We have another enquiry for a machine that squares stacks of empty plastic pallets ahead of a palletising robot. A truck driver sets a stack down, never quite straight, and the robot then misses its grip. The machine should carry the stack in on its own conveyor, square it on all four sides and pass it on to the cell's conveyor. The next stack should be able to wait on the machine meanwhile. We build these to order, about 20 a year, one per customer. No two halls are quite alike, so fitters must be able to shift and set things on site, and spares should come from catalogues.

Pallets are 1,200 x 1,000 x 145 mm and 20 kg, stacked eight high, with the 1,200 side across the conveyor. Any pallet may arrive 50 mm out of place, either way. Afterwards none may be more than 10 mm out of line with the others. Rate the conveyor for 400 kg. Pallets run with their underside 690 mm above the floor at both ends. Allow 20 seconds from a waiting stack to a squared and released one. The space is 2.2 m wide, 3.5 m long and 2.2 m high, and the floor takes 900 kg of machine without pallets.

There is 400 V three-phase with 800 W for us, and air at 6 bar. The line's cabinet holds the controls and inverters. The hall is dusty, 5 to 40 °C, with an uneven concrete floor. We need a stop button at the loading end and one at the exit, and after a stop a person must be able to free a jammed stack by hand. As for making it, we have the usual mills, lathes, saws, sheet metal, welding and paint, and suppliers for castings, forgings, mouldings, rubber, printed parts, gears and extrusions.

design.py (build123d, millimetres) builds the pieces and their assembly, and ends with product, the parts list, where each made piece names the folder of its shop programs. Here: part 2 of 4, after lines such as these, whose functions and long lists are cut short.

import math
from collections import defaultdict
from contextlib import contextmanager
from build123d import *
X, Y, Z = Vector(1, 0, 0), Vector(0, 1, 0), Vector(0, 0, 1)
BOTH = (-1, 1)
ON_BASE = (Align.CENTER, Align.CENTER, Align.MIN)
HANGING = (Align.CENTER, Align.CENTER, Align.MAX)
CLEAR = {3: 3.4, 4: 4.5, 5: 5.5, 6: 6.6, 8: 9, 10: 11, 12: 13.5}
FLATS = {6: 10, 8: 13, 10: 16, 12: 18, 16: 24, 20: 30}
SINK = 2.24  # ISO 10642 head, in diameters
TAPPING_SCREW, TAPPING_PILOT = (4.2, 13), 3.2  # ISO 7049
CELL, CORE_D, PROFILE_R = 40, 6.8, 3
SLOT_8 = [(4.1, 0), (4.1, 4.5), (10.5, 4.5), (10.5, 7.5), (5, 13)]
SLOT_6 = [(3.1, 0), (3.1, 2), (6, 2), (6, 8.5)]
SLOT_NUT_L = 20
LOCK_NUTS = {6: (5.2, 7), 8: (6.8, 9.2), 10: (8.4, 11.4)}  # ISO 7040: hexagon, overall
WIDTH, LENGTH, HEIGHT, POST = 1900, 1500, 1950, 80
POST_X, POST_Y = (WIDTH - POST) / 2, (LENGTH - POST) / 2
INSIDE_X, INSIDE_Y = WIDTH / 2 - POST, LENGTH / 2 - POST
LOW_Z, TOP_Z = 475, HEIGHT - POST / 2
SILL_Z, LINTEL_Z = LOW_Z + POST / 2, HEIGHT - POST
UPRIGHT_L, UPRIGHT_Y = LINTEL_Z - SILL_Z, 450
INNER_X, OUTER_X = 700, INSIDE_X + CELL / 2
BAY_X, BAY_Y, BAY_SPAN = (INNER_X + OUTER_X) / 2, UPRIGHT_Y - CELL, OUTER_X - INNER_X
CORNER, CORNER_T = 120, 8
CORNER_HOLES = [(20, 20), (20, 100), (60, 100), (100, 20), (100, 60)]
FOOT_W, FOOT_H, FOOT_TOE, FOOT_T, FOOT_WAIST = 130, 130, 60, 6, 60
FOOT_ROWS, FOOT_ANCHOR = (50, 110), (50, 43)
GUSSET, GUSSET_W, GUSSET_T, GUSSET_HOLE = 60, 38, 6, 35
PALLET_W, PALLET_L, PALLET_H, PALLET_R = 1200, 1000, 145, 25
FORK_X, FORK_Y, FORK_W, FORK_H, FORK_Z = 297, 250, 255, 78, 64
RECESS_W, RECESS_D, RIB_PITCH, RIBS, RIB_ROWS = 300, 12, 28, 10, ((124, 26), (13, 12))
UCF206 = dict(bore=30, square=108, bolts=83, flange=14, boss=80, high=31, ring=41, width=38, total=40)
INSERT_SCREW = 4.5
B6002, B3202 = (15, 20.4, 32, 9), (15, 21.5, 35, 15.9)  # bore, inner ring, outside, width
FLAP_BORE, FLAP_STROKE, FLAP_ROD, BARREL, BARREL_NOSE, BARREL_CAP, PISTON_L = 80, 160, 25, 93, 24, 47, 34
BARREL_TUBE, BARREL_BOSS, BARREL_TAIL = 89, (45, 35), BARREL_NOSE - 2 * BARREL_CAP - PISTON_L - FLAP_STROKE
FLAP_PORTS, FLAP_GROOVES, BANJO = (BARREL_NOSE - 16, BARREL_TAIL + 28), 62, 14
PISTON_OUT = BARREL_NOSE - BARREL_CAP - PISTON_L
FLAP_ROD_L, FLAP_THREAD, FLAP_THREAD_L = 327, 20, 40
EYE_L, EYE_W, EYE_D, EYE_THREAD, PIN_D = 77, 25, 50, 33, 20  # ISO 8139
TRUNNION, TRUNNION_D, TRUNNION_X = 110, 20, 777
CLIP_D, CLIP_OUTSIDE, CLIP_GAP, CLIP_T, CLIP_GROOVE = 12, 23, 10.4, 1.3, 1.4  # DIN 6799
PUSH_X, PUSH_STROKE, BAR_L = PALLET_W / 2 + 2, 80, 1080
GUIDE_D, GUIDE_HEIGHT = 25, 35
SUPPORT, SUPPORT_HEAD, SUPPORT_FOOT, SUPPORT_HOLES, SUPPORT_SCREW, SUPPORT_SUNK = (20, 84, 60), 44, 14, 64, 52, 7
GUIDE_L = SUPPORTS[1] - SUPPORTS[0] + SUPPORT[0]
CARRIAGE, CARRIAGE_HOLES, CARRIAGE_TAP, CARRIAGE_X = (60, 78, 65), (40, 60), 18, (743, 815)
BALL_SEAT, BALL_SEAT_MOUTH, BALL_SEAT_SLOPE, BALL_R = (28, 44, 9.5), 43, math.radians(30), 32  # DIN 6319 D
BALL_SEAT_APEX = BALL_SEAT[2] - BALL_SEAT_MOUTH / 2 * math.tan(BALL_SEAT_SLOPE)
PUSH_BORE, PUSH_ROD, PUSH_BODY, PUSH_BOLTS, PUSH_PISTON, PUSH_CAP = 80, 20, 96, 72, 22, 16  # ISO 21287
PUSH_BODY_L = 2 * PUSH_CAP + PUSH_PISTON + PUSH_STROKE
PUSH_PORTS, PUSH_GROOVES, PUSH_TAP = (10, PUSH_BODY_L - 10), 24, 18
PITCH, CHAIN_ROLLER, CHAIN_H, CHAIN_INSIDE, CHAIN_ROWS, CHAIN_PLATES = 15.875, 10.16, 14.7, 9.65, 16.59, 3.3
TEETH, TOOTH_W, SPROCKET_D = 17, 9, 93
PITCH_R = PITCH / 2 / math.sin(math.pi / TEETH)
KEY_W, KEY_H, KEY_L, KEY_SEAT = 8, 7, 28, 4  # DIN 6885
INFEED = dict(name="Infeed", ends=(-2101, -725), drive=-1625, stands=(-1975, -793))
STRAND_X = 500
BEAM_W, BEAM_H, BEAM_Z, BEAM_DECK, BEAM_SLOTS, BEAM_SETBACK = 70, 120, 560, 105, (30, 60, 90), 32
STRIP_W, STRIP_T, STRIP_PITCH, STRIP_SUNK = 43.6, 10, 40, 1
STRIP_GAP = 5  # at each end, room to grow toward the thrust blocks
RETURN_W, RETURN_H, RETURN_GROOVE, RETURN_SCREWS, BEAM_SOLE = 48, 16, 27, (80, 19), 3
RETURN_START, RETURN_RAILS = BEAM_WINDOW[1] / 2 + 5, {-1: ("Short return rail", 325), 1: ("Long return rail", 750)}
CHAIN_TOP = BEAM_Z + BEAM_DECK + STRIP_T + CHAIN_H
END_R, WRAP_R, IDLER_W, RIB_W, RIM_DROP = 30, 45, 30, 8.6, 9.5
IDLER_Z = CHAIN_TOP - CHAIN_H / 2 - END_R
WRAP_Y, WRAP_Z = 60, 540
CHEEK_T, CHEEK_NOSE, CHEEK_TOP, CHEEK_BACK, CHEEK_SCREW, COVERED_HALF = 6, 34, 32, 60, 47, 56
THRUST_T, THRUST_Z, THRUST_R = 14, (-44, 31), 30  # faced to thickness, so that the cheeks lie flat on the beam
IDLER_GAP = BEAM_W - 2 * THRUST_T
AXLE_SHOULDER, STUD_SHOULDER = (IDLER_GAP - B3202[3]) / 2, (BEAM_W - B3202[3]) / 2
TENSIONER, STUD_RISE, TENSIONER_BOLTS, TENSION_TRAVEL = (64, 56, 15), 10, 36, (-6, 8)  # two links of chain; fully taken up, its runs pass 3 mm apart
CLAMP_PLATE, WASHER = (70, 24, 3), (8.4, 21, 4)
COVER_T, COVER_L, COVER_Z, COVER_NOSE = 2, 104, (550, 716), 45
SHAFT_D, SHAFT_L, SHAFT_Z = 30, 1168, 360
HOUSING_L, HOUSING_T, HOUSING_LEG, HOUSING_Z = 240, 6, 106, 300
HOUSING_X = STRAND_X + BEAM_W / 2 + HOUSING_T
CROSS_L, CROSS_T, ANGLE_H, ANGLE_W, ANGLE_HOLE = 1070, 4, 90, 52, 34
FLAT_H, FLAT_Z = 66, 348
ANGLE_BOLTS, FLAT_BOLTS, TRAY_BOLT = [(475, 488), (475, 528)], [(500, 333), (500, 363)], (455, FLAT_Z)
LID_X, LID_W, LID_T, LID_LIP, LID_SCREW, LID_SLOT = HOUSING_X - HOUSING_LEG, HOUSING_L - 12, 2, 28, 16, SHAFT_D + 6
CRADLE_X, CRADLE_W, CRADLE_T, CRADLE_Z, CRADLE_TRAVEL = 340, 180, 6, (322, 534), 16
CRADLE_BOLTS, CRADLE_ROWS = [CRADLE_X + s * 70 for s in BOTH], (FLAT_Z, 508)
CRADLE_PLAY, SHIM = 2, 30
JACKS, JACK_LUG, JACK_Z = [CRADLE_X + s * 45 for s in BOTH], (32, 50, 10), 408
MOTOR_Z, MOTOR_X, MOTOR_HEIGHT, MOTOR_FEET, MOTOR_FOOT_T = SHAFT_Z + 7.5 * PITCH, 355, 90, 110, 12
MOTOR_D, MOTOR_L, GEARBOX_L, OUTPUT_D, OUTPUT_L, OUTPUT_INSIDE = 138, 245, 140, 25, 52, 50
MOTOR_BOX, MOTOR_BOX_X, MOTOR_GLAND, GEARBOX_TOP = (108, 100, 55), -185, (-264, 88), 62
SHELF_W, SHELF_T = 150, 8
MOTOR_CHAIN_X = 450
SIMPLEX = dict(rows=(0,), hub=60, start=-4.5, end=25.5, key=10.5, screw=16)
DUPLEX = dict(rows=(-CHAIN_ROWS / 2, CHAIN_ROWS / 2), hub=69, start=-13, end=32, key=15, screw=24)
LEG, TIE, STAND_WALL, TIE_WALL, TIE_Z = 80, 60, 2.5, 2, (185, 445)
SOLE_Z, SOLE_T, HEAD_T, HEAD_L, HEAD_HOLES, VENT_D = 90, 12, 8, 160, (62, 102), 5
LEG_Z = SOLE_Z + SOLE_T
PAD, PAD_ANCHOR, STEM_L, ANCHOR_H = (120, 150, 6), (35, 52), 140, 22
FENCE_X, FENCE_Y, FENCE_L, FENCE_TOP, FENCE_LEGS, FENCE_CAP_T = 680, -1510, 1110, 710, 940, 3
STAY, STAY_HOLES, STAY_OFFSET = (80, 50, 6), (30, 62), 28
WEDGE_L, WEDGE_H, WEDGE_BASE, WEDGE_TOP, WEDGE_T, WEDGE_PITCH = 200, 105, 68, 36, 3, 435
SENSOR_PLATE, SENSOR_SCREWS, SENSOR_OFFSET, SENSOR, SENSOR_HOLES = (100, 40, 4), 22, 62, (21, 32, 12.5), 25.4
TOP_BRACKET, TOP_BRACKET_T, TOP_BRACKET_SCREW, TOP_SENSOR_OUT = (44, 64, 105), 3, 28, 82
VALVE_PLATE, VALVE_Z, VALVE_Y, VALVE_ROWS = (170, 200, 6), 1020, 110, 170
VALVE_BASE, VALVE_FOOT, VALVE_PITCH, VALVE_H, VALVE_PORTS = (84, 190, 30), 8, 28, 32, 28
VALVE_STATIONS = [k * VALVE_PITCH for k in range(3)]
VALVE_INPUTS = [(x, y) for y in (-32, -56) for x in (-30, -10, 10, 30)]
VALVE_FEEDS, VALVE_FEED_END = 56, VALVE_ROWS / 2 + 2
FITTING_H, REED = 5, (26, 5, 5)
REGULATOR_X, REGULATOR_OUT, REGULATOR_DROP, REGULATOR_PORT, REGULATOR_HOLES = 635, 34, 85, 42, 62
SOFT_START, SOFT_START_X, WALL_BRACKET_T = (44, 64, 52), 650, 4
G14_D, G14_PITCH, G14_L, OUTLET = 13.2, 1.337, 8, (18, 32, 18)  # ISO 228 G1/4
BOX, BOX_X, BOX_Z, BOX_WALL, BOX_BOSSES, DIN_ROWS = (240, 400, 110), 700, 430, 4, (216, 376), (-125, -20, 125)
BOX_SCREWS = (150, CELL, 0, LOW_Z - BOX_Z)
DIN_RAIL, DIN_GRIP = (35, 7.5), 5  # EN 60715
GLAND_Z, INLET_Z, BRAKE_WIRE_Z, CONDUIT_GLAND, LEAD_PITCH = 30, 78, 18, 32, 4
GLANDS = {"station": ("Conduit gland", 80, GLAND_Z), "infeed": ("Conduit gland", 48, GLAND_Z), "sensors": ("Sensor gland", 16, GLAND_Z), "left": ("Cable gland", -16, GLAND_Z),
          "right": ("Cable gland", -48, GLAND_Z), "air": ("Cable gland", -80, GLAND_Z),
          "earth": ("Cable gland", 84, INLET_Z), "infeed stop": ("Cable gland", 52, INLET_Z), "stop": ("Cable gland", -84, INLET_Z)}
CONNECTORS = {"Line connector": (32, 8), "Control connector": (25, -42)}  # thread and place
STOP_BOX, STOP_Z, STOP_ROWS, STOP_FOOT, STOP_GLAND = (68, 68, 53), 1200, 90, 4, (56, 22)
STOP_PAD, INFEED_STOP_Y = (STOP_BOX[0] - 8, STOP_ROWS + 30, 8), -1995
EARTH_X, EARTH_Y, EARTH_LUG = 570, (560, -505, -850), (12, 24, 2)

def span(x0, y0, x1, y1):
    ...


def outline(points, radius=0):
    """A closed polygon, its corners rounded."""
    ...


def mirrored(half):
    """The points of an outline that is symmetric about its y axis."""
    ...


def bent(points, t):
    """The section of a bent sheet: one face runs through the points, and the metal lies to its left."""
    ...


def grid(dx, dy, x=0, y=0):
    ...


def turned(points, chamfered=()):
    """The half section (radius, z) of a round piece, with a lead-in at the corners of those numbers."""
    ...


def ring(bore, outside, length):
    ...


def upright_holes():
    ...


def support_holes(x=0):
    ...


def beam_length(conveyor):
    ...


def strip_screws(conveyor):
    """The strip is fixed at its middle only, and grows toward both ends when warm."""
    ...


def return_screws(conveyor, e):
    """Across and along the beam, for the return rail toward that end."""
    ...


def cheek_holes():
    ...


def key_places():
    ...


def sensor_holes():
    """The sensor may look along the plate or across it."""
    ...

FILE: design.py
def make_sensor_plate():
    length, width, t = SENSOR_PLATE
    with BuildPart() as part:
        extrude(outline(span(-width / 2, -width / 2, length - width / 2, width / 2), 4), t)
        with PolarLocations(SENSOR_SCREWS / 2, 4):
            Hole(CLEAR[6] / 2)
        with Locations(sensor_holes()):
            Hole(3 / 2)
    return part.part


def top_sensor_holes():
    """Up and out, on the bracket's leg."""
    return [(-CELL / 2, TOP_SENSOR_OUT + s * SENSOR_HOLES / 2) for s in BOTH]


def make_sensor_bracket():
    """Holds the top sensor out over the incoming stack. Its foot lies on z = 0, and y is up."""
    (foot, high, leg), root = TOP_BRACKET, 8 * TOP_BRACKET_T
    with BuildPart() as part:
        extrude(Plane.XZ * bent([(0, leg), (0, 0), (foot, 0)], TOP_BRACKET_T), high / 2, both=True)
        extrude(Plane.YZ * outline([(high / 2, root), (high / 2, leg), (0, leg), (0, root + high / 2)]), TOP_BRACKET_T, mode=Mode.SUBTRACT)
        with Locations([(TOP_BRACKET_SCREW, s * CELL / 2) for s in BOTH]):
            Hole(CLEAR[6] / 2)
        with Locations(Plane.YZ), Locations(top_sensor_holes()):
            Hole(3 / 2)
    return part.part


def make_stop_pad():
    """Welded to the loading guide, it carries the infeed's stop button"""
    with BuildPart() as part:
        with BuildSketch():
            RectangleRounded(*STOP_PAD[:2], 4)
        extrude(amount=STOP_PAD[2])
        with Locations(stop_holes()):
            Hole(6 / 2)
    return part.part


def make_valve_plate():
    with BuildPart() as part:
        extrude(outline(span(0, -VALVE_PLATE[1] / 2, VALVE_PLATE[0], VALVE_PLATE[1] / 2), 4), VALVE_PLATE[2])
        with Locations([(CELL / 2, s * VALVE_ROWS / 2) for s in BOTH]):
            Hole(CLEAR[8] / 2)
        with Locations([(VALVE_Y, s * VALVE_ROWS / 2) for s in BOTH]):
            Hole(6 / 2)
    return part.part


# ---------------------------------------------------------------- bought: fasteners

def hexagon(flats):
    with BuildSketch() as sketch:
        RegularPolygon(flats / 2, 6, major_radius=False)
    return sketch.sketch


def make_screw(standard):
    """ISO 7380 button, ISO 4762 cap, ISO 10642 countersunk, ISO 4017 hexagon or ISO 4026 set screw."""
    kind, d, length = screw_sizes(standard)
    head, top, key = {
        "ISO7380": ([(0.875 * d, 0), (0.875 * d, 0.1 * d), (0.7 * d, 0.36 * d), (0.4 * d, 0.55 * d)], 0.55 * d, 0.625 * d),
        "ISO4762": ([(0.75 * d + 0.5, 0), (0.75 * d + 0.5, d)], d, 0.75 * d),
        "ISO10642": ([(SINK * d / 2, 0)], 0, 0.625 * d),
        "ISO4017": ([], 0, 0),
        "ISO4026": ([], 0, d / 2),
    }[kind]
    neck = -(SINK - 1) * d / 2 if kind == "ISO10642" else 0
    with BuildPart() as part:
        revolve(turned([(0, -length), (d / 2, -length), (d / 2, neck), *head, (0, top)], (1,)), Axis.Z)
        if key:
            extrude(Plane.XY.offset(top) * hexagon(key), -0.35 * d, mode=Mode.SUBTRACT)
        else:
            extrude(hexagon(FLATS[d]), 0.65 * d)
    return part.part


def make_tapping_screw():
    d, length = TAPPING_SCREW
    with BuildPart() as part:
        revolve(turned([(0, -length), (0.4, -length), (d / 2, 0.8 * d - length), (d / 2, 0), (4, 0), (4, 2), (2.6, 3.5), (0, 3.5)]), Axis.Z)
    return part.part


def screw_sizes(standard):
    kind, size = standard.split(" M")
    return kind, *map(int, size.split("x"))


def make_nut(d, height):
    with BuildPart() as part:
        extrude(hexagon(FLATS[d]), height)
        Hole(d / 2)
    return part.part


def make_lock_nut(d):
    with BuildPart() as part:
        extrude(hexagon(FLATS[d]), LOCK_NUTS[d][0])
        Cylinder(0.45 * FLATS[d], LOCK_NUTS[d][1], align=ON_BASE)
        Hole(d / 2)
    return part.part


def nut_section(flank):
    """Its shoulders, on z = 0, bear under the slot's lips, and its neck stands between them."""
    return [(3.9, 3.5), (3.9, 0), (9.5, 0), (9.5, -3), (6, -6.5)] if flank is SLOT_8 else [(2.9, 1.5), (2.9, 0), (5.5, 0), (5.5, -5)]


def make_slot_nut(flank, d):
    with BuildPart() as part:
        extrude(Plane.YZ * outline(mirrored(nut_section(flank))), SLOT_NUT_L / 2, both=True)
        Hole(d / 2)
    return part.part


def make_clip():
    with BuildPart() as part:
        add(ring(CLIP_D, CLIP_OUTSIDE, CLIP_T))
        extrude(outline(span(0, -CLIP_GAP / 2, CLIP_OUTSIDE, CLIP_GAP / 2)), CLIP_T, mode=Mode.SUBTRACT)
    return part.part


def make_shim():
    """Its slot opens toward +x."""
    with BuildPart() as part:
        with BuildSketch():
            RectangleRounded(SHIM, SHIM, 3)
            with Locations((SHIM / 2, 0)):
                SlotCenterToCenter(SHIM, CLEAR[8], mode=Mode.SUBTRACT)
        extrude(amount=CRADLE_PLAY)
    return part.part


def make_key():
    with BuildPart() as part:
        with BuildSketch():
            SlotOverall(KEY_L, KEY_W)
        extrude(amount=KEY_H)
    return part.part


def make_gusset():
    with BuildPart() as part:
        extrude(Plane.XZ * outline([(0, 0), (GUSSET, 0), (GUSSET, GUSSET_T), (GUSSET_T, GUSSET), (0, GUSSET)]), GUSSET_W / 2, both=True)
        extrude(Plane.XZ * outline(span(GUSSET_T, GUSSET_T, GUSSET, GUSSET)), GUSSET_W / 2 - 4, both=True, mode=Mode.SUBTRACT)
        with Locations((GUSSET_HOLE, 0)):
            Hole(CLEAR[8] / 2)
        with Locations(Plane.YZ), Locations((0, GUSSET_HOLE)):
            Hole(CLEAR[8] / 2)
    return part.part


def make_floor_anchor():
    """Only what stands above the concrete is drawn"""
    with BuildPart() as part:
        revolve(turned(span(0, 0, 10 / 2, ANCHOR_H), (2,)), Axis.Z)
    return part.part


def make_levelling_foot():
    with BuildPart() as part:
        with BuildSketch():
            RectangleRounded(*PAD[:2], 6)
        extrude(amount=PAD[2])
        extrude(hexagon(FLATS[20]), PAD[2] + 16)
        Cylinder(20 / 2, STEM_L, align=ON_BASE)
        with Locations([(PAD_ANCHOR[0], s * PAD_ANCHOR[1]) for s in BOTH]):
            Hole(CLEAR[10] / 2)
    return part.part


# ---------------------------------------------------------------- bought: bearings, guides and cylinders

def make_flange_housing(size):
    with BuildPart() as part:
        with BuildSketch():
            RectangleRounded(size["square"], size["square"], 12)
        extrude(amount=size["flange"])
        Cylinder(size["boss"] / 2, size["high"], align=ON_BASE)
        chamfer(part.edges().sort_by(Axis.Z)[-1], 5)
        Hole(size["ring"] / 2 + 0.03)
        with GridLocations(size["bolts"], size["bolts"], 2, 2):
            Hole(12 / 2)
    return part.part


def make_flange_insert(size):
    with BuildPart() as part:
        revolve(turned(span(size["bore"] / 2, size["total"] - size["width"], size["ring"] / 2, size["total"])), Axis.Z)
        with BuildSketch(Plane.YZ), Locations((0, size["total"] - INSERT_SCREW)):
            Circle(6 / 2)
        extrude(amount=size["ring"], mode=Mode.SUBTRACT)
    return part.part


def make_inner_ring(size):
    return ring(size[0], size[1], size[3])


def make_outer_ring(size):
    return ring(size[1] + 0.06, size[2], size[3])


def make_guide_shaft():
    with BuildPart() as part:
        revolve(turned(span(0, -GUIDE_L / 2, GUIDE_D / 2, GUIDE_L / 2), (1, 2)), Axis.Z)
    return part.part


def make_shaft_support():
    """Its foot lies on z = 0 and its bore along x; a screw from +y draws its slit shut."""
    length, width, high = SUPPORT
    with BuildPart() as part:
        with BuildSketch(Plane.YZ):
            add(outline(mirrored([(width / 2, 0), (width / 2, SUPPORT_FOOT), (SUPPORT_HEAD / 2, SUPPORT_FOOT), (SUPPORT_HEAD / 2, high)])))
            add(outline(span(-1, GUIDE_HEIGHT, 1, high)), mode=Mode.SUBTRACT)
            with Locations((0, GUIDE_HEIGHT)):
                Circle(GUIDE_D / 2, mode=Mode.SUBTRACT)
        extrude(amount=length / 2, both=True)
        with Locations(support_holes()):
            Hole(CLEAR[8] / 2)
        with Locations(Plane.XZ), Locations((0, SUPPORT_SCREW)):
            Hole(6 / 2)
            Cylinder(CLEAR[6] / 2, SUPPORT_HEAD, align=HANGING, mode=Mode.SUBTRACT)
            with Locations((0, 0, SUPPORT_SUNK - SUPPORT_HEAD / 2)):
                Cylinder(11 / 2, SUPPORT_SUNK, align=HANGING, mode=Mode.SUBTRACT)
    return part.part


def make_carriage():
    """A self-aligning ball bushing in its block, at its height over the supports' feet."""
    (length, width, high), low = CARRIAGE, GUIDE_HEIGHT - GUIDE_D
    with BuildPart() as part:
        extrude(Plane.YZ * outline(mirrored([(width / 2, high), (width / 2, low + 16), (18, low)])), length / 2, both=True)
        with Locations(Plane.YZ), Locations((0, GUIDE_HEIGHT)):
            Hole(GUIDE_D / 2 + 0.03)
            with Locations(*[(0, 0, s * length / 2) for s in BOTH]):
                Cylinder(20, 2, mode=Mode.SUBTRACT)  # seals
        with Locations((0, 0, high)), GridLocations(*CARRIAGE_HOLES, 2, 2):
            Hole(8 / 2, CARRIAGE_TAP)
    return part.part


def make_flap_barrel():
    """Along x, with the origin on its trunnions and two banjo fittings toward -y."""
    with BuildPart() as part:
        for start, length, side in ((BARREL_TAIL, BARREL_NOSE - BARREL_TAIL, BARREL_TUBE), (BARREL_TAIL, BARREL_CAP, BARREL), (BARREL_NOSE - BARREL_CAP, BARREL_CAP, BARREL)):
            with BuildSketch(Plane.YZ.offset(start)):
                RectangleRounded(side, side, 8)
            extrude(amount=length)
        Cylinder(TRUNNION_D / 2 + 5, TRUNNION)
        Cylinder(TRUNNION_D / 2 - 0.03, TRUNNION + 2 * TRUNNION_D)
        with Locations(Plane.XZ), Locations(*[(x, 0) for x in FLAP_PORTS]):
            Cylinder(BANJO / 2, BARREL / 2 + BANJO, align=ON_BASE)
        with Locations(*[((BARREL_NOSE + BARREL_TAIL) / 2, y, z) for y, z in grid(FLAP_GROOVES, BARREL_TUBE - REED[2])]):
            Box(FLAP_STROKE + PISTON_L, *REED[1:], mode=Mode.SUBTRACT)  # sensor grooves
        with Locations(Plane.YZ.offset(BARREL_NOSE)):
            Cylinder(BARREL_BOSS[0] / 2, BARREL_BOSS[1], align=ON_BASE)
        with Locations(Plane.YZ.offset(PISTON_OUT - FLAP_STROKE)):
            Cylinder(FLAP_BORE / 2, FLAP_STROKE + PISTON_L, align=ON_BASE, mode=Mode.SUBTRACT)
            Cylinder(FLAP_ROD / 2 + 0.03, FLAP_ROD_L, align=ON_BASE, mode=Mode.SUBTRACT)
    return part.part


def make_piston_rod(bore, piston, rod, length, thread, thread_length):
    with BuildPart() as part:
        Cylinder(bore / 2 - 0.05, piston, align=ON_BASE)
        Cylinder(rod / 2, length - thread_length, align=ON_BASE)
        Cylinder(thread / 2, length, align=ON_BASE)
    return part.part


def make_conical_seat():
    bore, outside, high = BALL_SEAT
    throat = BALL_SEAT_APEX + bore / 2 * math.tan(BALL_SEAT_SLOPE)
    with BuildPart() as part:
        revolve(turned([(bore / 2, 0), (outside / 2, 0), (outside / 2, high), (BALL_SEAT_MOUTH / 2, high), (bore / 2, throat)]), Axis.Z)
    return part.part


def make_rod_eye():
    with BuildPart() as part:
        Cylinder(EYE_D / 2, 18)
        Cylinder(13, EYE_W)
        with Locations(Plane.YZ.offset(-EYE_L)):
            Cylinder(14, EYE_L - 22, align=ON_BASE)
            Cylinder(FLAP_THREAD / 2, EYE_THREAD, align=ON_BASE, mode=Mode.SUBTRACT)
        Hole(PIN_D / 2)
    return part.part


def make_pusher_barrel():
    with BuildPart() as part:
        with BuildSketch():
            RectangleRounded(PUSH_BODY, PUSH_BODY, 8)
        extrude(amount=PUSH_BODY_L)
        with Locations(Plane.YZ), Locations(*[(0, z) for z in PUSH_PORTS]):
            Cylinder(7, PUSH_BODY / 2 + FITTING_H, align=ON_BASE)
        with GridLocations(PUSH_GROOVES, PUSH_BODY - REED[2], 2, 2):
            Box(*REED[1:], PUSH_BODY_L, align=ON_BASE, mode=Mode.SUBTRACT)  # sensor grooves
        with Locations((0, 0, PUSH_CAP)):
            Cylinder(PUSH_BORE / 2, PUSH_STROKE + PUSH_PISTON, align=ON_BASE, mode=Mode.SUBTRACT)
            Cylinder(PUSH_ROD / 2 + 0.03, PUSH_BODY_L, align=ON_BASE, mode=Mode.SUBTRACT)
        with GridLocations(PUSH_BOLTS, PUSH_BOLTS, 2, 2):
            Cylinder(10 / 2, PUSH_TAP, align=ON_BASE, mode=Mode.SUBTRACT)
    return part.part


# ---------------------------------------------------------------- bought: chain drive

def make_gearmotor():
    """Its output axis is x; the origin lies over the middle of its feet."""
    back, lid = -GEARBOX_L / 2, MOTOR_D / 2 - 14 + MOTOR_BOX[2]
    with BuildPart() as part:
        with Locations((0, 0, -MOTOR_HEIGHT)):
            Box(GEARBOX_L, 88, MOTOR_HEIGHT + GEARBOX_TOP, align=ON_BASE)
            fillet(part.edges().group_by(Axis.Z)[-1], 18)
            Box(GEARBOX_L, MOTOR_FEET + 30, MOTOR_FOOT_T, align=ON_BASE)
        with BuildSketch(Plane.YZ.offset(back)):
            Circle(MOTOR_D / 2 - 9)
            with PolarLocations(MOTOR_D / 2 - 8, 24):
                Rectangle(12, 3)
        extrude(amount=-MOTOR_L + 20)
        with Locations(Plane.YZ.offset(back - 14)):
            Cylinder(MOTOR_D / 2, 16, align=ON_BASE)
        with Locations(Plane.YZ.offset(back + 34)):
            Cylinder(60, GEARBOX_L - 68, align=ON_BASE)
        with Locations(Plane.YZ.offset(back - MOTOR_L)):
            Cylinder(MOTOR_D / 2, 90, align=ON_BASE)  # cowl over brake and fan
        fillet(part.edges().sort_by(Axis.X)[0], 14)
        with BuildSketch(Plane.XY.offset(lid - MOTOR_BOX[2])), Locations((MOTOR_BOX_X, 0)):
            RectangleRounded(*MOTOR_BOX[:2], 12)
        extrude(amount=MOTOR_BOX[2])
        chamfer(part.edges().group_by(Axis.Z)[-1], 4)
        with BuildSketch(Plane.XY.offset(lid - 16)), Locations((MOTOR_BOX_X, 0)):
            RectangleRounded(*MOTOR_BOX[:2], 12)
            RectangleRounded(MOTOR_BOX[0] - 2, MOTOR_BOX[1] - 2, 11, mode=Mode.SUBTRACT)
        extrude(amount=1, mode=Mode.SUBTRACT)  # the seam under the terminal box's lid
        with Locations((MOTOR_BOX_X, 0, lid)), GridLocations(MOTOR_BOX[0] - 24, MOTOR_BOX[1] - 24, 2, 2):
            Cylinder(4, 2, align=ON_BASE)  # its screws
        with BuildSketch(Plane.XY.offset(GEARBOX_TOP)):
            RectangleRounded(GEARBOX_L - 44, 48, 8)
        extrude(amount=3)  # inspection cover
        with BuildSketch(Plane.XY.offset(GEARBOX_TOP)), GridLocations(GEARBOX_L - 62, 30, 2, 2):
            add(hexagon(FLATS[6]))
        extrude(amount=7)
        with Locations(Plane.YZ.offset(MOTOR_GLAND[0])), Locations((0, MOTOR_GLAND[1])):
            Cylinder(15, 30, align=ON_BASE)
        with Locations(Plane.YZ.offset(-back)):
            Cylinder(OUTPUT_D / 2 + 0.03, OUTPUT_INSIDE, align=HANGING, mode=Mode.SUBTRACT)
        with Locations((0, 0, -MOTOR_HEIGHT)), GridLocations(MOTOR_FEET, MOTOR_FEET, 2, 2):
            Cylinder(CLEAR[8] / 2, MOTOR_FOOT_T, align=ON_BASE, mode=Mode.SUBTRACT)
    return part.part


def make_motor_output():
    with BuildPart() as part:
        with Locations(Plane.YZ.offset(GEARBOX_L / 2 - OUTPUT_INSIDE)):
            Cylinder(OUTPUT_D / 2, OUTPUT_INSIDE + OUTPUT_L, align=ON_BASE)
        with BuildSketch(Plane.XY.offset(OUTPUT_D / 2)), Locations((key_places()[1] - MOTOR_X, 0)):
            SlotOverall(KEY_L, KEY_W)
        extrude(amount=-KEY_SEAT, mode=Mode.SUBTRACT)
    return part.part


def make_sprocket(size, bore):
    """A tooth gap, the keyway and the set screw lie toward +x."""
    seat = CHAIN_ROLLER / 2 + 0.07
    with BuildPart() as part:
        with BuildSketch(*[Plane.XY.offset(z) for z in size["rows"]]):
            Circle(SPROCKET_D / 2)
            with PolarLocations(PITCH_R, TEETH):
                Circle(seat, mode=Mode.SUBTRACT)
                Polygon((-2.2, -4.6), (6, -8.4), (6, 8.4), (-2.2, 4.6), align=None, mode=Mode.SUBTRACT)
        extrude(amount=TOOTH_W / 2, both=True)
        with Locations((0, 0, size["start"])):
            Cylinder(size["hub"] / 2, size["end"] - size["start"], align=ON_BASE)
        Hole(bore / 2 + 0.01)
        extrude(outline(span(0, -KEY_W / 2, bore / 2 + KEY_H - KEY_SEAT + 0.3, KEY_W / 2)), size["end"], both=True, mode=Mode.SUBTRACT)
        with BuildSketch(Plane.YZ), Locations((0, size["screw"])):
            Circle(6 / 2)
        extrude(amount=size["hub"] / 2, mode=Mode.SUBTRACT)
    return part.part


def chain_wraps(wheels, offset=0):
    """For wheels (x, y, radius; negative where the chain bends backward), in clockwise order: centre, radius, start angle and sweep."""
    normals = []
    for (x0, y0, r0), (x1, y1, r1) in zip(wheels, wheels[1:] + wheels[:1]):
        normals.append(math.atan2(y1 - y0, x1 - x0) + math.acos((r0 - r1) / math.hypot(x1 - x0, y1 - y0)))
    return [(Vector(x, y), r + offset, on, -((on - off) % math.tau) if r > 0 else (off - on) % math.tau)
            for (x, y, r), on, off in zip(wheels, normals[-1:] + normals, normals)]


def on_wrap(wrap, share):
    centre, radius, start, sweep = wrap
    return centre + Vector(math.cos(start + share * sweep), math.sin(start + share * sweep)) * radius


def chain_loop(wheels, offset):
    wraps = chain_wraps(wheels, offset)
    with BuildSketch() as sketch:
        with BuildLine():
            for this, following in zip(wraps, wraps[1:] + wraps[:1]):
                ThreePointArc(*[on_wrap(this, share) for share in (0, 0.5, 1)])
                Line(on_wrap(this, 1), on_wrap(following, 0))
        make_face()
    return sketch.sketch


def chain_rollers(wheels):
    """Roller centres, one pitch apart, from the middle of the wrap on the first wheel."""
    wraps, runs = chain_wraps(wheels), []
    for this, following in zip(wraps, wraps[1:] + wraps[:1]):
        a, b = on_wrap(this, 1), on_wrap(following, 0)
        runs.append((abs(this[3] / (2 * math.asin(PITCH / 2 / this[1]))), lambda share, wrap=this: on_wrap(wrap, share)))
        runs.append(((b - a).length / PITCH, lambda share, a=a, b=b: a + (b - a) * share))
    pitches, centres = sum(n for n, _ in runs), []
    for k in range(round(pitches)):
        along = (runs[0][0] / 2 + k * pitches / round(pitches)) % pitches
        for n, point in runs:
            if along <= n:
                centres.append(point(along / n))
                break
            along -= n
    return centres


def make_chain(wheels, size):
    """The straight link plates are drawn as unbroken bands"""
    half = size["rows"][-1] + CHAIN_INSIDE / 2
    with BuildPart() as part:
        with BuildSketch():
            add(chain_loop(wheels, CHAIN_H / 2))
            add(chain_loop(wheels, -CHAIN_H / 2), mode=Mode.SUBTRACT)
        extrude(amount=half + CHAIN_PLATES, both=True)
        with Locations(*[(0, 0, z) for z in size["rows"]]):
            Box(2 * LENGTH, LENGTH, CHAIN_INSIDE, mode=Mode.SUBTRACT)
        with Locations(*chain_rollers(wheels)):
            Cylinder(CHAIN_ROLLER / 2, 2 * half + CHAIN_PLATES)
    return part.part


def strand_wheels(conveyor):
    front, rear = (y - conveyor["drive"] for y in conveyor["ends"])
    wrap, end = WRAP_Z - SHAFT_Z, IDLER_Z - SHAFT_Z
    return [(0, 0, PITCH_R), (-WRAP_Y, wrap, -WRAP_R), (front, end, END_R), (rear, end, END_R), (WRAP_Y, wrap, -WRAP_R)]


MOTOR_WHEELS = [(0, 0, PITCH_R), (0, MOTOR_Z - SHAFT_Z, PITCH_R)]


# ---------------------------------------------------------------- bought: air, electrics and the load

def make_reed_switch():
    """It lies flush in a groove, where its own screw clamps it; its lead leaves toward +x."""
    with BuildPart() as part:
        Box(*REED, align=HANGING)
        extrude(Pos(REED[0] / 3, 0) * hexagon(1.5), -1.5, mode=Mode.SUBTRACT)
    return part.part


def make_photo_sensor():
    """It looks along +x."""
    with BuildPart() as part:
        Box(*SENSOR, align=ON_BASE)
        fillet(part.edges().filter_by(Axis.Z), 2)
        with Locations(Plane.YZ), Locations(*[(s * 6, SENSOR[2] / 2) for s in BOTH]):
            Cylinder(4.5, SENSOR[0] / 2 + 1, align=ON_BASE)
        with Locations([(0, s * SENSOR_HOLES / 2) for s in BOTH]):
            Hole(CLEAR[3] / 2)
    return part.part


def make_valve_terminal():
    """Three 5/2 valves with a solenoid at each end, above a block of inputs; y is up."""
    with BuildPart() as part:
        Box(VALVE_BASE[0], VALVE_BASE[1], VALVE_FOOT, align=ON_BASE)
        Box(VALVE_BASE[0], VALVE_ROWS - 20, VALVE_BASE[2], align=ON_BASE)
        with Locations(*[(0, y, VALVE_BASE[2]) for y in VALVE_STATIONS]):
            Box(56, VALVE_PITCH - 4, VALVE_H, align=ON_BASE)
            Box(120, VALVE_PITCH - 8, VALVE_H - 8, align=ON_BASE)
            with GridLocations(VALVE_PORTS, 0, 2, 1):
                Cylinder(7, VALVE_H + FITTING_H, align=ON_BASE)
        with Locations(*[(x, y, VALVE_BASE[2]) for x, y in VALVE_INPUTS]):
            Cylinder(5, FITTING_H, align=ON_BASE)
        with Locations(Plane.XZ), Locations((0, VALVE_BASE[2] / 2 + 3)), GridLocations(VALVE_FEEDS, 0, 2, 1):
            Cylinder(7, 2 * VALVE_FEED_END)  # air inlet and bus plug below, two silencers above
        with GridLocations(0, VALVE_ROWS, 1, 2):
            Hole(CLEAR[6] / 2)
    return part.part


def make_regulator():
    """Filter regulator on its wall bracket, which lies on z = 0; y is up."""
    with BuildPart() as part:
        extrude(outline(span(-40, -REGULATOR_DROP - 25, 40, 12), 4), WALL_BRACKET_T)
        with Locations((0, -REGULATOR_DROP, WALL_BRACKET_T)):
            Box(54, 50, 2 * (REGULATOR_OUT - WALL_BRACKET_T), align=ON_BASE)
            Cylinder(20, 2 * REGULATOR_OUT + 10, align=ON_BASE)  # gauge
        with Locations(Plane.XZ.offset(REGULATOR_DROP)), Locations((0, REGULATOR_OUT)):
            Cylinder(22, 125, align=ON_BASE)
            Cylinder(7, 145, align=ON_BASE)
            with Locations((0, 0, 80)), PolarLocations(22, 4):
                Box(4, 10, 56, mode=Mode.SUBTRACT)  # sight slots in the bowl's guard
        with Locations(Plane.YZ), Locations((-REGULATOR_DROP, REGULATOR_OUT)):
            Cylinder(10, 2 * REGULATOR_PORT)
        with Locations([(s * REGULATOR_HOLES / 2, 0) for s in BOTH]):
            Hole(CLEAR[6] / 2)
    return part.part


def soft_start_holes():
    return [(s * REGULATOR_HOLES / 2, s * CELL / 2) for s in BOTH]


def make_soft_start_valve():
    """Its wall bracket lies on z = 0 and y is up; air enters at +x and leaves at -x"""
    _, high, deep = SOFT_START
    with BuildPart() as part:
        extrude(outline(span(-40, -high / 2, 40, high / 2), 4), WALL_BRACKET_T)
        Box(*SOFT_START, align=ON_BASE)
        with Locations(Plane.XZ), Locations((0, deep / 2)):
            Cylinder(9, high, align=ON_BASE)  # silencer
        with Locations((0, 0, deep)):
            Box(30, 30, 28, align=ON_BASE)  # solenoid and plug
        with Locations(Plane.YZ), Locations((0, deep / 2)):
            Cylinder(10, 2 * REGULATOR_PORT)
            with Locations((0, 0, -REGULATOR_PORT)):
                Cylinder(G14_D / 2, G14_L + 3, align=ON_BASE, mode=Mode.SUBTRACT)
        with Locations(soft_start_holes()):
            Hole(CLEAR[6] / 2)
    return part.part


def make_regulator_knob():
    with BuildPart() as part:
        revolve(turned([(0, 0), (21, 0), (21, 22), (17, 28), (16, 62), (0, 62)]), Axis.Z)
    return part.part


def make_twin_outlet():
    """A swivel elbow with two push-in outlets toward +x."""
    with BuildPart() as part:
        Box(*OUTLET, align=ON_BASE)
        fillet(part.edges().filter_by(Axis.Z), 3)
        Cylinder(G14_D / 2, G14_L, align=HANGING)
        with Locations(Plane.YZ), Locations((0, OUTLET[2] / 2)), GridLocations(OUTLET[1] / 2, 0, 2, 1):
            Cylinder(7, OUTLET[0] / 2 + FITTING_H, align=ON_BASE)
    return part.part


def make_terminal_box():
    """Its back lies on z = 0, y is up; three 35 mm DIN rails come fitted."""
    width, high, deep = BOX
    with BuildPart() as part:
        with BuildSketch():
            RectangleRounded(width, high, 8)
        extrude(amount=deep)
        with BuildSketch(Plane.XY.offset(BOX_WALL)):
            Rectangle(width - 2 * BOX_WALL, high - 2 * BOX_WALL)
            with GridLocations(*BOX_BOSSES, 2, 2):
                Rectangle(16, 16, mode=Mode.SUBTRACT)
        extrude(amount=deep, mode=Mode.SUBTRACT)
        with Locations(*[(0, y, BOX_WALL) for y in DIN_ROWS]):
            Box(width - 30, DIN_RAIL[0] - 8, DIN_RAIL[1], align=ON_BASE)
            with Locations((0, 0, DIN_RAIL[1])):
                Box(width - 30, DIN_RAIL[0], 1, align=HANGING)
        with Locations((0, 0, deep)), GridLocations(*BOX_BOSSES, 2, 2):
            Hole(6 / 2, 16)
        with Locations(grid(*BOX_SCREWS)):
            Hole(CLEAR[8] / 2)
        with BuildSketch(Plane.XZ.offset(high / 2)):
            with Locations(*[(x, z) for _, x, z in GLANDS.values()]):
                Circle(16 / 2)
            for d, x in CONNECTORS.values():
                with Locations((x, INLET_Z)):
                    Circle(d / 2)
        extrude(amount=-BOX_WALL, mode=Mode.SUBTRACT)
    return part.part


def make_box_lid():
    with BuildPart() as part:
        with BuildSketch():
            RectangleRounded(*BOX[:2], 8)
        extrude(amount=BOX_WALL)
        with GridLocations(*BOX_BOSSES, 2, 2):
            Hole(CLEAR[6] / 2)
    return part.part


def make_din_module(width, high, deep):
    with BuildPart() as part:
        Box(width, high, deep - 15, align=ON_BASE)
        Box(width, high / 2, deep, align=ON_BASE)
        half = DIN_RAIL[0] / 2
        extrude(Plane.YZ * outline(mirrored([(half + 0.5, 0), (half - 0.5, DIN_GRIP - 1), (half, DIN_GRIP - 1), (half, DIN_GRIP)])), width, both=True, mode=Mode.SUBTRACT)
    return part.part


def make_earth_lug():
    """A ring terminal on a toothed washer, which bites through the anodising; its wire leaves toward +x."""
    width, length, t = EARTH_LUG
    with BuildPart() as part:
        extrude(outline(span(-width / 2, -width / 2, length, width / 2), 4), t)
        with Locations(Plane.YZ.offset(length)), Locations((0, 2 * t + 1)):
            Cylinder(2 * t, length / 2, align=HANGING)
        Hole(CLEAR[6] / 2)
    return part.part


def stop_holes():
    return [(s * CELL / 2, s * STOP_ROWS / 2) for s in BOTH]


def make_stop_station():
    with BuildPart() as part:
        for high, deep in ((STOP_ROWS + 20, STOP_FOOT), STOP_BOX[1:]):
            with BuildSketch():
                RectangleRounded(STOP_BOX[0], high, 6)
            extrude(amount=deep)
        with Locations(Plane.XZ), Locations((0, STOP_GLAND[1])):
            Cylinder(9, STOP_GLAND[0], align=ON_BASE)
        with Locations(stop_holes()):
            Hole(CLEAR[6] / 2)
    return part.part


def make_stop_button():
    with BuildPart() as part:
        revolve(turned([(0, 0), (15, 0), (15, 14), (20, 18), (20, 26), (14, 32), (0, 32)]), Axis.Z)
    return part.part


def make_gland(bore=10, bores=((0, 0),)):
    with BuildPart() as part:
        revolve(turned([(0, -8), (8, -8), (8, 5.5), (10.6, 5.5), (10.6, 19), (7.6, 25), (0, 25)]), Axis.Z)
        extrude(hexagon(19), 3.5)
        with Locations(*bores):
            Hole(bore / 2)
    return part.part


def make_conduit_gland():
    with BuildPart() as part:
        revolve(turned([(0, -8), (8, -8), (8, 5), (13.5, 5), (13.5, CONDUIT_GLAND), (0, CONDUIT_GLAND)], (4,)), Axis.Z)
        extrude(hexagon(22), 5)
        Hole(5)
    return part.part


def make_connector(piece):
    r = CONNECTORS[piece][0] / 2
    with BuildPart() as part:
        revolve(turned([(0, -14), (r, -14), (r, 0), (r + 4, 0), (r + 4, 5), (r + 1, 5), (r + 1, 30), (r - 2, 30), (r - 2, 12), (0, 12)]), Axis.Z)
        with Locations((r - 2.5, 0, 12)):
            Box(3, 3, 18, align=ON_BASE)  # key
    return part.part


def make_pallet():
    with BuildPart() as part:
        with BuildSketch():
            RectangleRounded(PALLET_W, PALLET_L, PALLET_R)
        extrude(amount=PALLET_H)
        chamfer(part.edges().filter_by(Plane.XY), 3)
        with BuildSketch(), GridLocations(2 * FORK_X, PALLET_L, 2, 2):
            RectangleRounded(RECESS_W, 2 * RECESS_D, RECESS_D - 1)
        extrude(amount=PALLET_H, mode=Mode.SUBTRACT)
        for plane, offset in ((Plane.XZ, FORK_X), (Plane.YZ, FORK_Y)):
            with BuildSketch(plane), Locations(*[(s * offset, FORK_Z) for s in BOTH]):
                RectangleRounded(FORK_W, FORK_H, 16)
            extrude(amount=PALLET_W, both=True, mode=Mode.SUBTRACT)
        for z, high in RIB_ROWS:
            with Locations((0, 0, z)), GridLocations(2 * FORK_X, PALLET_L, 2, 2), GridLocations(RIB_PITCH, 0, RIBS, 1):
                Box(RIB_PITCH - 6, 4 * RECESS_D, high, mode=Mode.SUBTRACT)
    return part.part


# ---------------------------------------------------------------- placing the copies, in their order of assembly

PLACES, BODIES, SLOTS, PORTS = defaultdict(list), defaultdict(list, frame=[]), {}, {}
JOINS, JOINTS, STOPS, LOOPS, COUPLES, DRIVES, CABLES, ANCHORED, ORDER = ([] for _ in range(9))
BENCH = [ORDER]
SIDE, END = {-1: "left", 1: "right"}, {-1: "front", 1: "rear"}


def at(origin, z=Z, x=None):
    return Plane(origin, x_dir=x, z_dir=z)


def flat(origin, x, y, out, t):
    """A plate of thickness t that stands out from a face, whichever way up that leaves it."""
    return at(origin if x.cross(y).dot(out) > 0 else origin + out * t, x.cross(y), x)


def on(place, x, y=0, z=0):
    return place.origin + place.x_dir * x + place.y_dir * y + place.z_dir * z


def put(piece, place, body="frame"):
    PLACES[piece].append(place.location)
    BODIES[body].append(f"{piece}-{len(PLACES[piece])}")
    return BODIES[body][-1]


def step(names, way=None, travel=60, **how):
    BENCH[-1].append({"put": names, **({"from": way, "travel": travel} if way else {}), **how})
    return names


def fit(piece, place, way=None, travel=60, body="frame"):
    return step([put(piece, place, body)], way, travel)[0]


@contextmanager
def group(name, way=None, travel=60, **how):
    """What is fitted inside is built on the bench, and then goes in as one."""
    BENCH.append([])
    yield
    steps = BENCH.pop()
    BENCH[-1].append({"group": name, "steps": steps})
    step([f"@{name}"], way, travel, **how)


def join(kind, first, *others):
    JOINS.extend([other, first, kind] for other in others)


def slotted(piece, place, length, way=None, travel=60, body="frame"):
    """A profile, with its slot nuts slid in from the end beforehand."""
    with group(f"{piece.lower()} {len(PLACES[piece]) + 1} with nuts", way, travel):
        name = fit(piece, place, body=body)
        SLOTS[name] = (step([], place.z_dir, length + SLOT_NUT_L), place.z_dir, body)
    return name


def screws(piece, points, out, body="frame", clear=1, aside=()):
    """They come in from the side by the moves in aside, and then along their axis."""
    step([put(piece, at(p, out), body) for p in points], path=[out * (screw_sizes(piece)[2] + clear), *aside])


def bolts(piece, points, out, grip, clear=1, aside=()):
    _, d, length = screw_sizes(piece)
    screws(piece, points, out, aside=aside)
    step([put(f"Lock nut M{d}", at(p - out * grip, -out)) for p in points], path=[-out * (length - grip + clear), *aside])

def slot_screws(piece, host, points, out, grip, nut="Slot nut M8", **way):
    """Screws through a piece of thickness grip into nuts in the profile, at points on its face."""
    nuts, along, body = SLOTS[host]
    lip = (SLOT_6 if nut == "Beam nut M6" else SLOT_8)[1][1]
    nuts += [put(nut, at(p - out * lip, out, along), body) for p in points]
    screws(piece, [p + out * grip for p in points], out, body, **way)


def anchors(piece, points):
    """Wedge anchors, driven through a foot into the concrete."""
    ANCHORED.extend([piece, *step([put("Floor anchor", at((p.X, p.Y, 0))) for p in points], Z, 65)])
    step([put("Nut M10", at(p)) for p in points], Z, ANCHOR_H)


def gusset(corner, first, along_first, second, along_second, aside=()):
    """Joins two profiles in their inside corner; without a second one it is a shelf bracket."""
    fit("Gusset", at(corner, along_second, along_first), (along_first + along_second).normalized(), 20)
    for host, along, out in ((first, along_first, along_second), (second, along_second, along_first)):
        if host:
            slot_screws("Button screw M8x16", host, [corner + along * GUSSET_HOLE], out, GUSSET_T, clear=GUSSET_HOLE, aside=aside)


def hinge(name, carrier, origin, axis, **more):
    JOINTS.append({"name": name, "type": "hinge", "on": carrier, "moves": name, "at": origin, "axis": axis, **more})


def flange_bearing(name, size, place, way, body, travel):
    """Gives the place of the set screw in its insert."""
    step([put(f"{name} housing", place), put(f"{name} insert", place, body)], way, travel)
    return on(place, size["bore"] / 2 + 5, 0, size["total"] - INSERT_SCREW)


def ball_bearing(name, place, wheel, wheel_body, axle_body):
    """Pressed into its wheel from +z, with retaining compound; the inner ring slides onto its axle."""
    outer, _ = step([put(f"{name} outer ring", place, wheel_body), put(f"{name} inner ring", place, axle_body)], place.z_dir, 30)
    join("press", wheel, outer)


def foot_under(x, y):
    place = at((x, y, 0), Z, X * math.copysign(1, x))
    with group(f"foot {len(PLACES['Levelling foot']) + 1}", -Z, 60):
        foot = fit("Levelling foot", place)
        fit("Thin nut M20", at((x, y, SOLE_Z), -Z), Z, 70)
    return foot, [on(place, PAD_ANCHOR[0], s * PAD_ANCHOR[1], PAD[2]) for s in BOTH]


def lay_stand(name, y, inward):
    with group(name, Z):
        left = fit("Leg", at((-STRAND_X, y, LEG_Z), Z, X))
        ties = step([put("Stand tie", at((LEG / 2 - STRAND_X, y, z), X, Y)) for z in TIE_Z], X)
        right = fit("Leg", at((STRAND_X, y, LEG_Z), Z, X), X)
        for leg, x in ((left, -STRAND_X), (right, STRAND_X)):
            join("weld", leg, *ties, fit("Leg head", at((x, y, BEAM_Z - HEAD_T), Z, inward), Z), fit("Leg sole", at((x, y, SOLE_Z), Z, X), -Z))  # MIG
        return [foot_under(s * STRAND_X, y) for s in BOTH]


def lay_sprocket(piece, size, bore, place, body, way, travel):
    fit("Key", at(on(place, bore / 2 - KEY_SEAT, 0, size["key"]), place.x_dir, X), place.x_dir, 10, body)
    sprocket = fit(piece, place, way, travel, body)
    screws("Set screw M6x8", [on(place, bore / 2 - KEY_SEAT + KEY_H + 8, 0, size["screw"])], place.x_dir, body)
    return sprocket


def lay_tensioner(name, place):
    """A wrap idler on its stud and block; the place is on the housing's inner face."""
    top, inward = TENSIONER[2], place.z_dir
    with group(f"{name} tensioner", inward, 90):
        block = fit("Tension block", place.offset(top))
        join("weld", block, fit("Wrap stud", place.offset(top), inward, 20))  # TIG
        with group(name, inward, 40):
            wheel = fit("Wrap idler", place.offset(BEAM_W / 2), body=name)
            ball_bearing("Idler bearing", place.offset(STUD_SHOULDER), wheel, name, "frame")
        fit("Thick washer", place.offset(STUD_SHOULDER + B3202[3]), inward, 20)
        screws("Button screw M8x16", [on(place, 0, 0, STUD_SHOULDER + B3202[3] + WASHER[2])], inward)  # with threadlocker
    outside = HOUSING_T + CLAMP_PLATE[2]
    fit("Clamp plate", place.offset(-outside), -inward, 20)
    screws("Hex bolt M8x20", [on(place, s * TENSIONER_BOLTS / 2, 0, -outside) for s in BOTH], -inward)
    hinge(name, "frame", on(place, 0, 0, BEAM_W / 2), X)
    return name, wheel


def lay_drive(name, y):
    """Shaft, housings, cross members, cradle and gearmotor; gives each strand's sprocket and wrap idlers."""
    shaft, motor, sprockets, idlers = f"{name} shaft", f"{name} motor", {}, {}
    fit("Drive shaft", at((0, y, SHAFT_Z), -Z, X), body=shaft)
    driven = lay_sprocket("Shaft sprocket", SIMPLEX, SHAFT_D, at((MOTOR_CHAIN_X, y, SHAFT_Z), X, -Z), shaft, X, 180)
    for s in BOTH:
        sprockets[s] = lay_sprocket("Strand sprocket", DUPLEX, SHAFT_D, at((s * STRAND_X, y, SHAFT_Z), X * s, -Z), shaft, X * s, 130)
    for s in BOTH:
        face = at((s * HOUSING_X, y, SHAFT_Z), X * s, -Z)
        with group(f"{name} {SIDE[s]} housing", X * s, 160):
            fit("Drive housing", at(face.origin, -X * s, -Y * s))
            grub = flange_bearing("Shaft bearing", UCF206, face, X * s, shaft, 30)
            bolts("Hex bolt M10x35", [on(face, *p, UCF206["flange"]) for p in grid(UCF206["bolts"], UCF206["bolts"])], X * s, UCF206["flange"] + HOUSING_T)
            idlers[s] = [lay_tensioner(f"{name} {SIDE[s]} {END[e]} wrap idler", at((s * (HOUSING_X - HOUSING_T), y + e * WRAP_Y, WRAP_Z), -X * s, -Y * s)) for e in BOTH]
        screws("Set screw M6x5", [grub], -Z, shaft)
    faces = {e: at((0, y + e * HOUSING_L / 2, 0), Y * e, -X * e) for e in BOTH}
    play = {-1: 0, 1: CRADLE_PLAY}  # the cradle slides on the front members; shims fill the gap behind it once the chain is tight
    for e, face in faces.items():
        fit("Cross flat", at(on(face, 0, FLAT_Z), Y * e, face.x_dir), Y * e)
        bolts("Hex bolt M8x25", [on(face, s * x, z, CROSS_T) for s in BOTH for x, z in FLAT_BOLTS], Y * e, CROSS_T + HOUSING_T)
    shelf_z = MOTOR_Z - MOTOR_HEIGHT
    with group(f"{name} cradle", Z, 260):
        shelf = fit("Cradle shelf", at((MOTOR_X, y, shelf_z - SHELF_T), Z, X))
        for e, face in faces.items():
            cheek = fit("Cradle cheek", flat(face.origin + Vector(CRADLE_X, -e * play[e], CRADLE_Z[0]), X, Z, -Y * e, CRADLE_T), Y * e)
            join("weld", cheek, shelf)  # MIG
            if e < 0:
                join("weld", cheek, *step([put("Jack lug", at(face.origin + Vector(x, 0, JACK_Z), Z, -X)) for x in JACKS], -Y))
    for e, face in faces.items():
        fit("Cross angle", at(on(face, 0, BEAM_Z), Y * e, face.x_dir), Y * e)
        bolts("Hex bolt M8x25", [on(face, s * x, z, CROSS_T) for s in BOTH for x, z in ANGLE_BOLTS], Y * e, CROSS_T + HOUSING_T)
        for z in CRADLE_ROWS:
            if play[e]:
                step([put("Cradle shim", at(face.origin + Vector(x, 0, z), -Y * e, -Z)) for x in CRADLE_BOLTS], Z, BEAM_Z + SHIM - z)
            bolts("Hex bolt M8x25", [face.origin + Vector(x, e * CROSS_T, z) for x in CRADLE_BOLTS], Y * e, CROSS_T + play[e] + CRADLE_T)
    # Two draw bolts lift the cradle to tension the motor chain; a nut locks each to the angle.
    heads = [faces[-1].origin + Vector(x, -ANGLE_HOLE, BEAM_Z) for x in JACKS]
    step([put("Nut M10", at(p - Z * CROSS_T, -Z)) for p in heads], -Y)
    screws("Hex bolt M10x160", heads, Z)
    place = at((MOTOR_X, y, MOTOR_Z), Z, X)
    with group(f"{name} gearmotor", Z, 220):
        parts = step([put("Gearmotor", place), put("Gearmotor output", place, motor)])
        driver = lay_sprocket("Motor sprocket", SIMPLEX, OUTPUT_D, at((MOTOR_CHAIN_X, y, MOTOR_Z), X, Z), motor, X, 40)
    screws("Hex bolt M8x20", [Vector(*p, shelf_z + MOTOR_FOOT_T) for p in grid(MOTOR_FEET, MOTOR_FEET, MOTOR_X, y)], Z)  # with threadlocker
    chain, = step([put("Motor chain", at((MOTOR_CHAIN_X, y, SHAFT_Z), X, Y))], in_place="threaded")
    hinge(motor, "frame", place.origin, -X)
    hinge(shaft, "frame", (0, y, SHAFT_Z), -X)
    COUPLES.append({"follows": shaft, "drive": motor, "between": [driven, driver], "belt": chain})
    # 75 N m pull the chains with 1740 N at 12 m/min; 400 kg take 1180 N to slide and 160 N to reach that speed in half a second.
    DRIVES.append({"joint": motor, "by": parts, "rated": 75, "peak": 130, "speed": 267, "brake": True})
    PORTS[motor] = on(place, MOTOR_GLAND[0], 0, MOTOR_GLAND[1])
    return sprockets, idlers


def lay_end_idler(name, beam_copy, centre, outward, covered):
    """The idler between its thrust blocks and cheeks, slid over the end of the beam."""
    place = at(centre - X * IDLER_GAP / 2, X)
    with group(f"{name} with cheeks", Z, 140):
        fit("Idler axle", place)
        with group(name, X, 60):
            wheel = fit("End idler", place.offset(IDLER_GAP / 2), body=name)
            ball_bearing("Idler bearing", place.offset(AXLE_SHOULDER), wheel, name, "frame")
        fit("Axle spacer", place.offset(IDLER_GAP - AXLE_SHOULDER), X, 35)
        for s in BOTH:
            face = centre + X * s * BEAM_W / 2
            fit("Thrust block", flat(face, outward, Z, -X * s, THRUST_T), X * s, 20)
            if covered:
                fit("Covered cheek", at((face.X, face.Y, BEAM_Z + BEAM_H / 2), X * s, outward), X * s, 20)
            else:
                fit("Idler cheek", flat(face, outward, Z, X * s, CHEEK_T), X * s, 20)
            screws("Countersunk screw M8x35" if covered else "Button screw M8x35", [face + X * s * CHEEK_T], X * s)  # with threadlocker
    if covered:
        with group(f"{name} cover", outward, COVER_L + 10):
            hood = fit("End cover", at(centre + outward * COVER_NOSE, -outward, outward.cross(Z)))
            join("weld", hood, *[fit("Cover side", flat(centre + X * s * (BEAM_W / 2 + CHEEK_T), outward, Z, X * s, COVER_T), X * s) for s in BOTH])  # TIG
    for s in BOTH:
        points = [centre + X * s * BEAM_W / 2 + outward * x + Z * z for x, z in cheek_holes()]
        slot_screws("Button screw M6x16" if covered else "Button screw M6x14", beam_copy, points, X * s, CHEEK_T + COVER_T * covered, "Beam nut M6")
    hinge(name, "frame", centre, -X)
    return name, wheel


def close_housing(s, y):
    fit("Drip tray", at((s * LID_X, y, HOUSING_Z), Z, X * s), -Z, 80)
    for e in BOTH:
        bolts("Hex bolt M8x25", [Vector(s * TRAY_BOLT[0], y + e * (HOUSING_L / 2 + CROSS_T), TRAY_BOLT[1])], Y * e, CROSS_T + HOUSING_T + LID_T)
    fit("Motor chain lid" if s > 0 else "Housing lid", at((s * (LID_X - LID_T), y, BEAM_Z), X * s, Y * s), Z, 300)
    bolts("Button screw M6x16", [Vector(s * (LID_X + LID_SCREW), y + e * (HOUSING_L / 2 + ANGLE_HOLE), BEAM_Z + LID_T) for e in BOTH], Z, LID_T + CROSS_T)


def lay_conveyor(conveyor):
    title, name, y = conveyor["name"], conveyor["name"].lower(), conveyor["drive"]
    start, beams = conveyor["ends"][0] + BEAM_SETBACK, {}
    feet = [foot for e, stand in zip(BOTH, conveyor["stands"]) for foot in lay_stand(f"{name} {END[e]} stand", stand, -Y * e)]
    for s in BOTH:
        x, deck = s * STRAND_X, CHAIN_TOP - CHAIN_H
        with group(f"{name} {SIDE[s]} beam with return rails", Z):
            beams[s] = slotted(f"{title} beam", at((x, start, BEAM_Z), Y, -X), beam_length(conveyor))
            for e, (piece, _) in RETURN_RAILS.items():
                fit(piece, at((x, y + e * RETURN_START, BEAM_Z + BEAM_SOLE), Z, Y * e), Y * e, abs(conveyor["ends"][e > 0] - y))
                step([put("Rail screw", at((x + across, start + along, BEAM_Z), -Z)) for across, along in return_screws(conveyor, e)], -Z, 20)
        heads = [Vector(x, stand - e * d, BEAM_Z) for e, stand in zip(BOTH, conveyor["stands"]) for d in HEAD_HOLES]
        slot_screws("Hex bolt M8x20", beams[s], heads, -Z, HEAD_T)
        fit(f"{title} strip", at((x, start + STRIP_GAP, deck), Z, Y), Z, 30)
        screws("Countersunk screw M5x16", [Vector(x, start + d, deck - STRIP_SUNK) for d in strip_screws(conveyor)], Z)
    with group(f"{name} drive", path=[-Z * 60, X * 1400]):
        sprockets, idlers = lay_drive(name, y)
    for s in BOTH:
        slot_screws("Hex bolt M8x16", beams[s], [Vector(s * STRAND_X, y + e * (HOUSING_L / 2 + ANGLE_HOLE), BEAM_Z) for e in BOTH], -Z, CROSS_T)
        ends = [lay_end_idler(f"{name} {SIDE[s]} {END[e]} idler", beams[s], Vector(s * STRAND_X, end, IDLER_Z), Y * e, conveyor is INFEED and e < 0)
                for e, end in zip(BOTH, conveyor["ends"])]
        chain, = step([put(f"{title} chain", at((s * STRAND_X, y, SHAFT_Z), X, Y))], in_place="threaded")
        COUPLES.extend({"follows": joint, "drive": f"{name} shaft", "between": [wheel, sprockets[s]], "belt": chain, "crossed": "wrap" in joint} for joint, wheel in ends + idlers[s])
        close_housing(s, y)
    for foot in feet:
        anchors(*foot)
    return beams


def stop_station(name, place):
    """Gives the places of its two screws."""
    PORTS[name] = on(place, 0, -STOP_GLAND[0], STOP_GLAND[1])
    step([put("Stop station", place), put("Stop button", place.offset(STOP_BOX[2]))], place.z_dir)
    return [on(place, *p) for p in stop_holes()]


def lay_loading_guide(beam_copy):
    """The wedges lead a stack onto the infeed as a fork truck sets it down."""
    stays = {e: at((STRAND_X + BEAM_W / 2, FENCE_Y + e * (FENCE_LEGS / 2 - STAY_OFFSET), BEAM_Z + BEAM_SLOTS[0]), X, -Y * e) for e in BOTH}
    pad = at((FENCE_X + LEG / 2, INFEED_STOP_Y, FENCE_TOP - LEG / 2), X, Z)
    with group("loading guide", X, 300):
        rail = fit("Guide beam", at((FENCE_X, FENCE_Y - FENCE_L / 2, FENCE_TOP - LEG / 2), Y, -X))
        for e in BOTH:
            leg = fit("Guide leg", at((FENCE_X, FENCE_Y + e * FENCE_LEGS / 2, LEG_Z), Z, X), -Z)
            join("weld", rail, leg, fit("Guide cap", at((FENCE_X, FENCE_Y + e * FENCE_L / 2, FENCE_TOP - LEG / 2), Y * e, X), Y * e))  # MIG
            join("weld", leg, fit("Leg sole", at((FENCE_X, FENCE_Y + e * FENCE_LEGS / 2, SOLE_Z), Z, X), -Z), fit("Guide stay", stays[e], -X))
        for k in (-1, 0, 1):
            place = at((FENCE_X + LEG / 2 - 2 * STAND_WALL, FENCE_Y + k * WEDGE_PITCH, FENCE_TOP), -X, -Y)
            join("weld", fit("Wedge body", place, Z), rail, fit("Wedge face", place, Z))
        join("weld", rail, fit("Stop pad", pad, X))
        feet = [foot_under(FENCE_X, FENCE_Y + e * FENCE_LEGS / 2) for e in BOTH]
    slot_screws("Button screw M6x14", beam_copy, [on(stay, x) for stay in stays.values() for x in STAY_HOLES], X, STAY[2], "Beam nut M6")
    for foot in feet:
        anchors(*foot)
    screws("Button screw M6x10", [p + X * STOP_FOOT for p in stop_station("infeed stop", pad.offset(STOP_PAD[2]))], X)


def corner_plates(post, rails, edge, along, out):
    """The plates that tie a lower and a top rail to a post, on one of its outer faces."""
    for rail, z, inward in zip(rails, (LOW_Z - POST / 2, HEIGHT), (Z, -Z)):
        corner = edge + Z * z
        fit("Corner plate", flat(corner, along, inward, out, CORNER_T), out, 30)
        for host, holes in ((post, CORNER_HOLES[:3]), (rail, CORNER_HOLES[3:])):
            slot_screws("Button screw M8x20", host, [corner + along * u + inward * v for u, v in holes], out, CORNER_T)


def lay_portal_side(sx, frame):
    with group(f"{SIDE[sx]} portal side", X * sx, 300):
        def rail(z, out, way):
            """The outer uprights' screws lie with their heads in its slot, and are tightened through its holes."""
            name = slotted("Side rail", at((sx * POST_X, -INSIDE_Y, z), Y, X * sx), 2 * INSIDE_Y, way)
            heads = [Vector(sx * OUTER_X, y - INSIDE_Y, z) - out * (POST / 2 - SLOT_8[1][1]) for _, y in upright_holes()]
            SLOTS[name][0].extend(put("Button screw M8x20", at(p, out)) for p in heads)
            return name

        rails = [rail(LOW_Z, -Z, None)]
        for sy in (-1, 0, 1):
            piece, x = ("Outer upright", OUTER_X) if sy else ("Middle upright", POST_X)
            frame["upright", sx, sy] = slotted(piece, at((sx * x, sy * UPRIGHT_Y, SILL_Z), Z, X), UPRIGHT_L, Z)
        rails.append(rail(TOP_Z, Z, Z))
        frame["sill", sx], frame["side rail", sx] = rails
        for host, z, out in zip(rails, (LOW_Z, TOP_Z), (-Z, Z)):
            for sy in BOTH:
                gusset(Vector(sx * OUTER_X, sy * CELL, z) - out * POST / 2, host, Y * sy, frame["upright", sx, 0], -out)
        for sy in BOTH:
            post = frame["post", sx, sy] = slotted("Post", at((sx * POST_X, sy * POST_Y, 0), Z, X), HEIGHT, Y * sy)
            corner_plates(post, rails, Vector(sx * WIDTH / 2, sy * LENGTH / 2), -Y * sy, X * sx)
            place = at((sx * POST_X, sy * LENGTH / 2, 0), Z, X * sy)
            frame["foot", sx, sy] = fit("Foot bracket", place, Y * sy), [on(place, s * FOOT_ANCHOR[0], FOOT_ANCHOR[1], FOOT_T) for s in BOTH]
            slot_screws("Button screw M8x16", post, [on(place, s * CELL / 2, 0, z) for s in BOTH for z in FOOT_ROWS], Y * sy, FOOT_T)


def lay_portal():
    frame = {}
    lay_portal_side(-1, frame)
    for sy in BOTH:
        for key, y, z in (("low rail", POST_Y, LOW_Z), ("top rail", POST_Y, TOP_Z), ("inner rail", UPRIGHT_Y, LOW_Z), ("lintel", UPRIGHT_Y, TOP_Z)):
            frame[key, sy] = slotted("Cross rail", at((-INSIDE_X, sy * y, z), X, Y), 2 * INSIDE_X, X, WIDTH)
    lay_portal_side(1, frame)
    for sx in BOTH:
        for sy in BOTH:
            corner_plates(frame["post", sx, sy], (frame["low rail", sy], frame["top rail", sy]), Vector(sx * WIDTH / 2, sy * LENGTH / 2), -X * sx, Y * sy)
            for e in BOTH:
                gusset(Vector(sx * INSIDE_X, sy * UPRIGHT_Y + e * POST / 2, LOW_Z + e * sy * CELL / 2), frame["inner rail", sy], -X * sx, frame["sill", sx], Y * e)
            gusset(Vector(sx * INSIDE_X, sy * BAY_Y, TOP_Z - CELL / 2), frame["lintel", sy], -X * sx, frame["side rail", sx], -Y * sy)
            anchors(*frame["foot", sx, sy])
    return frame
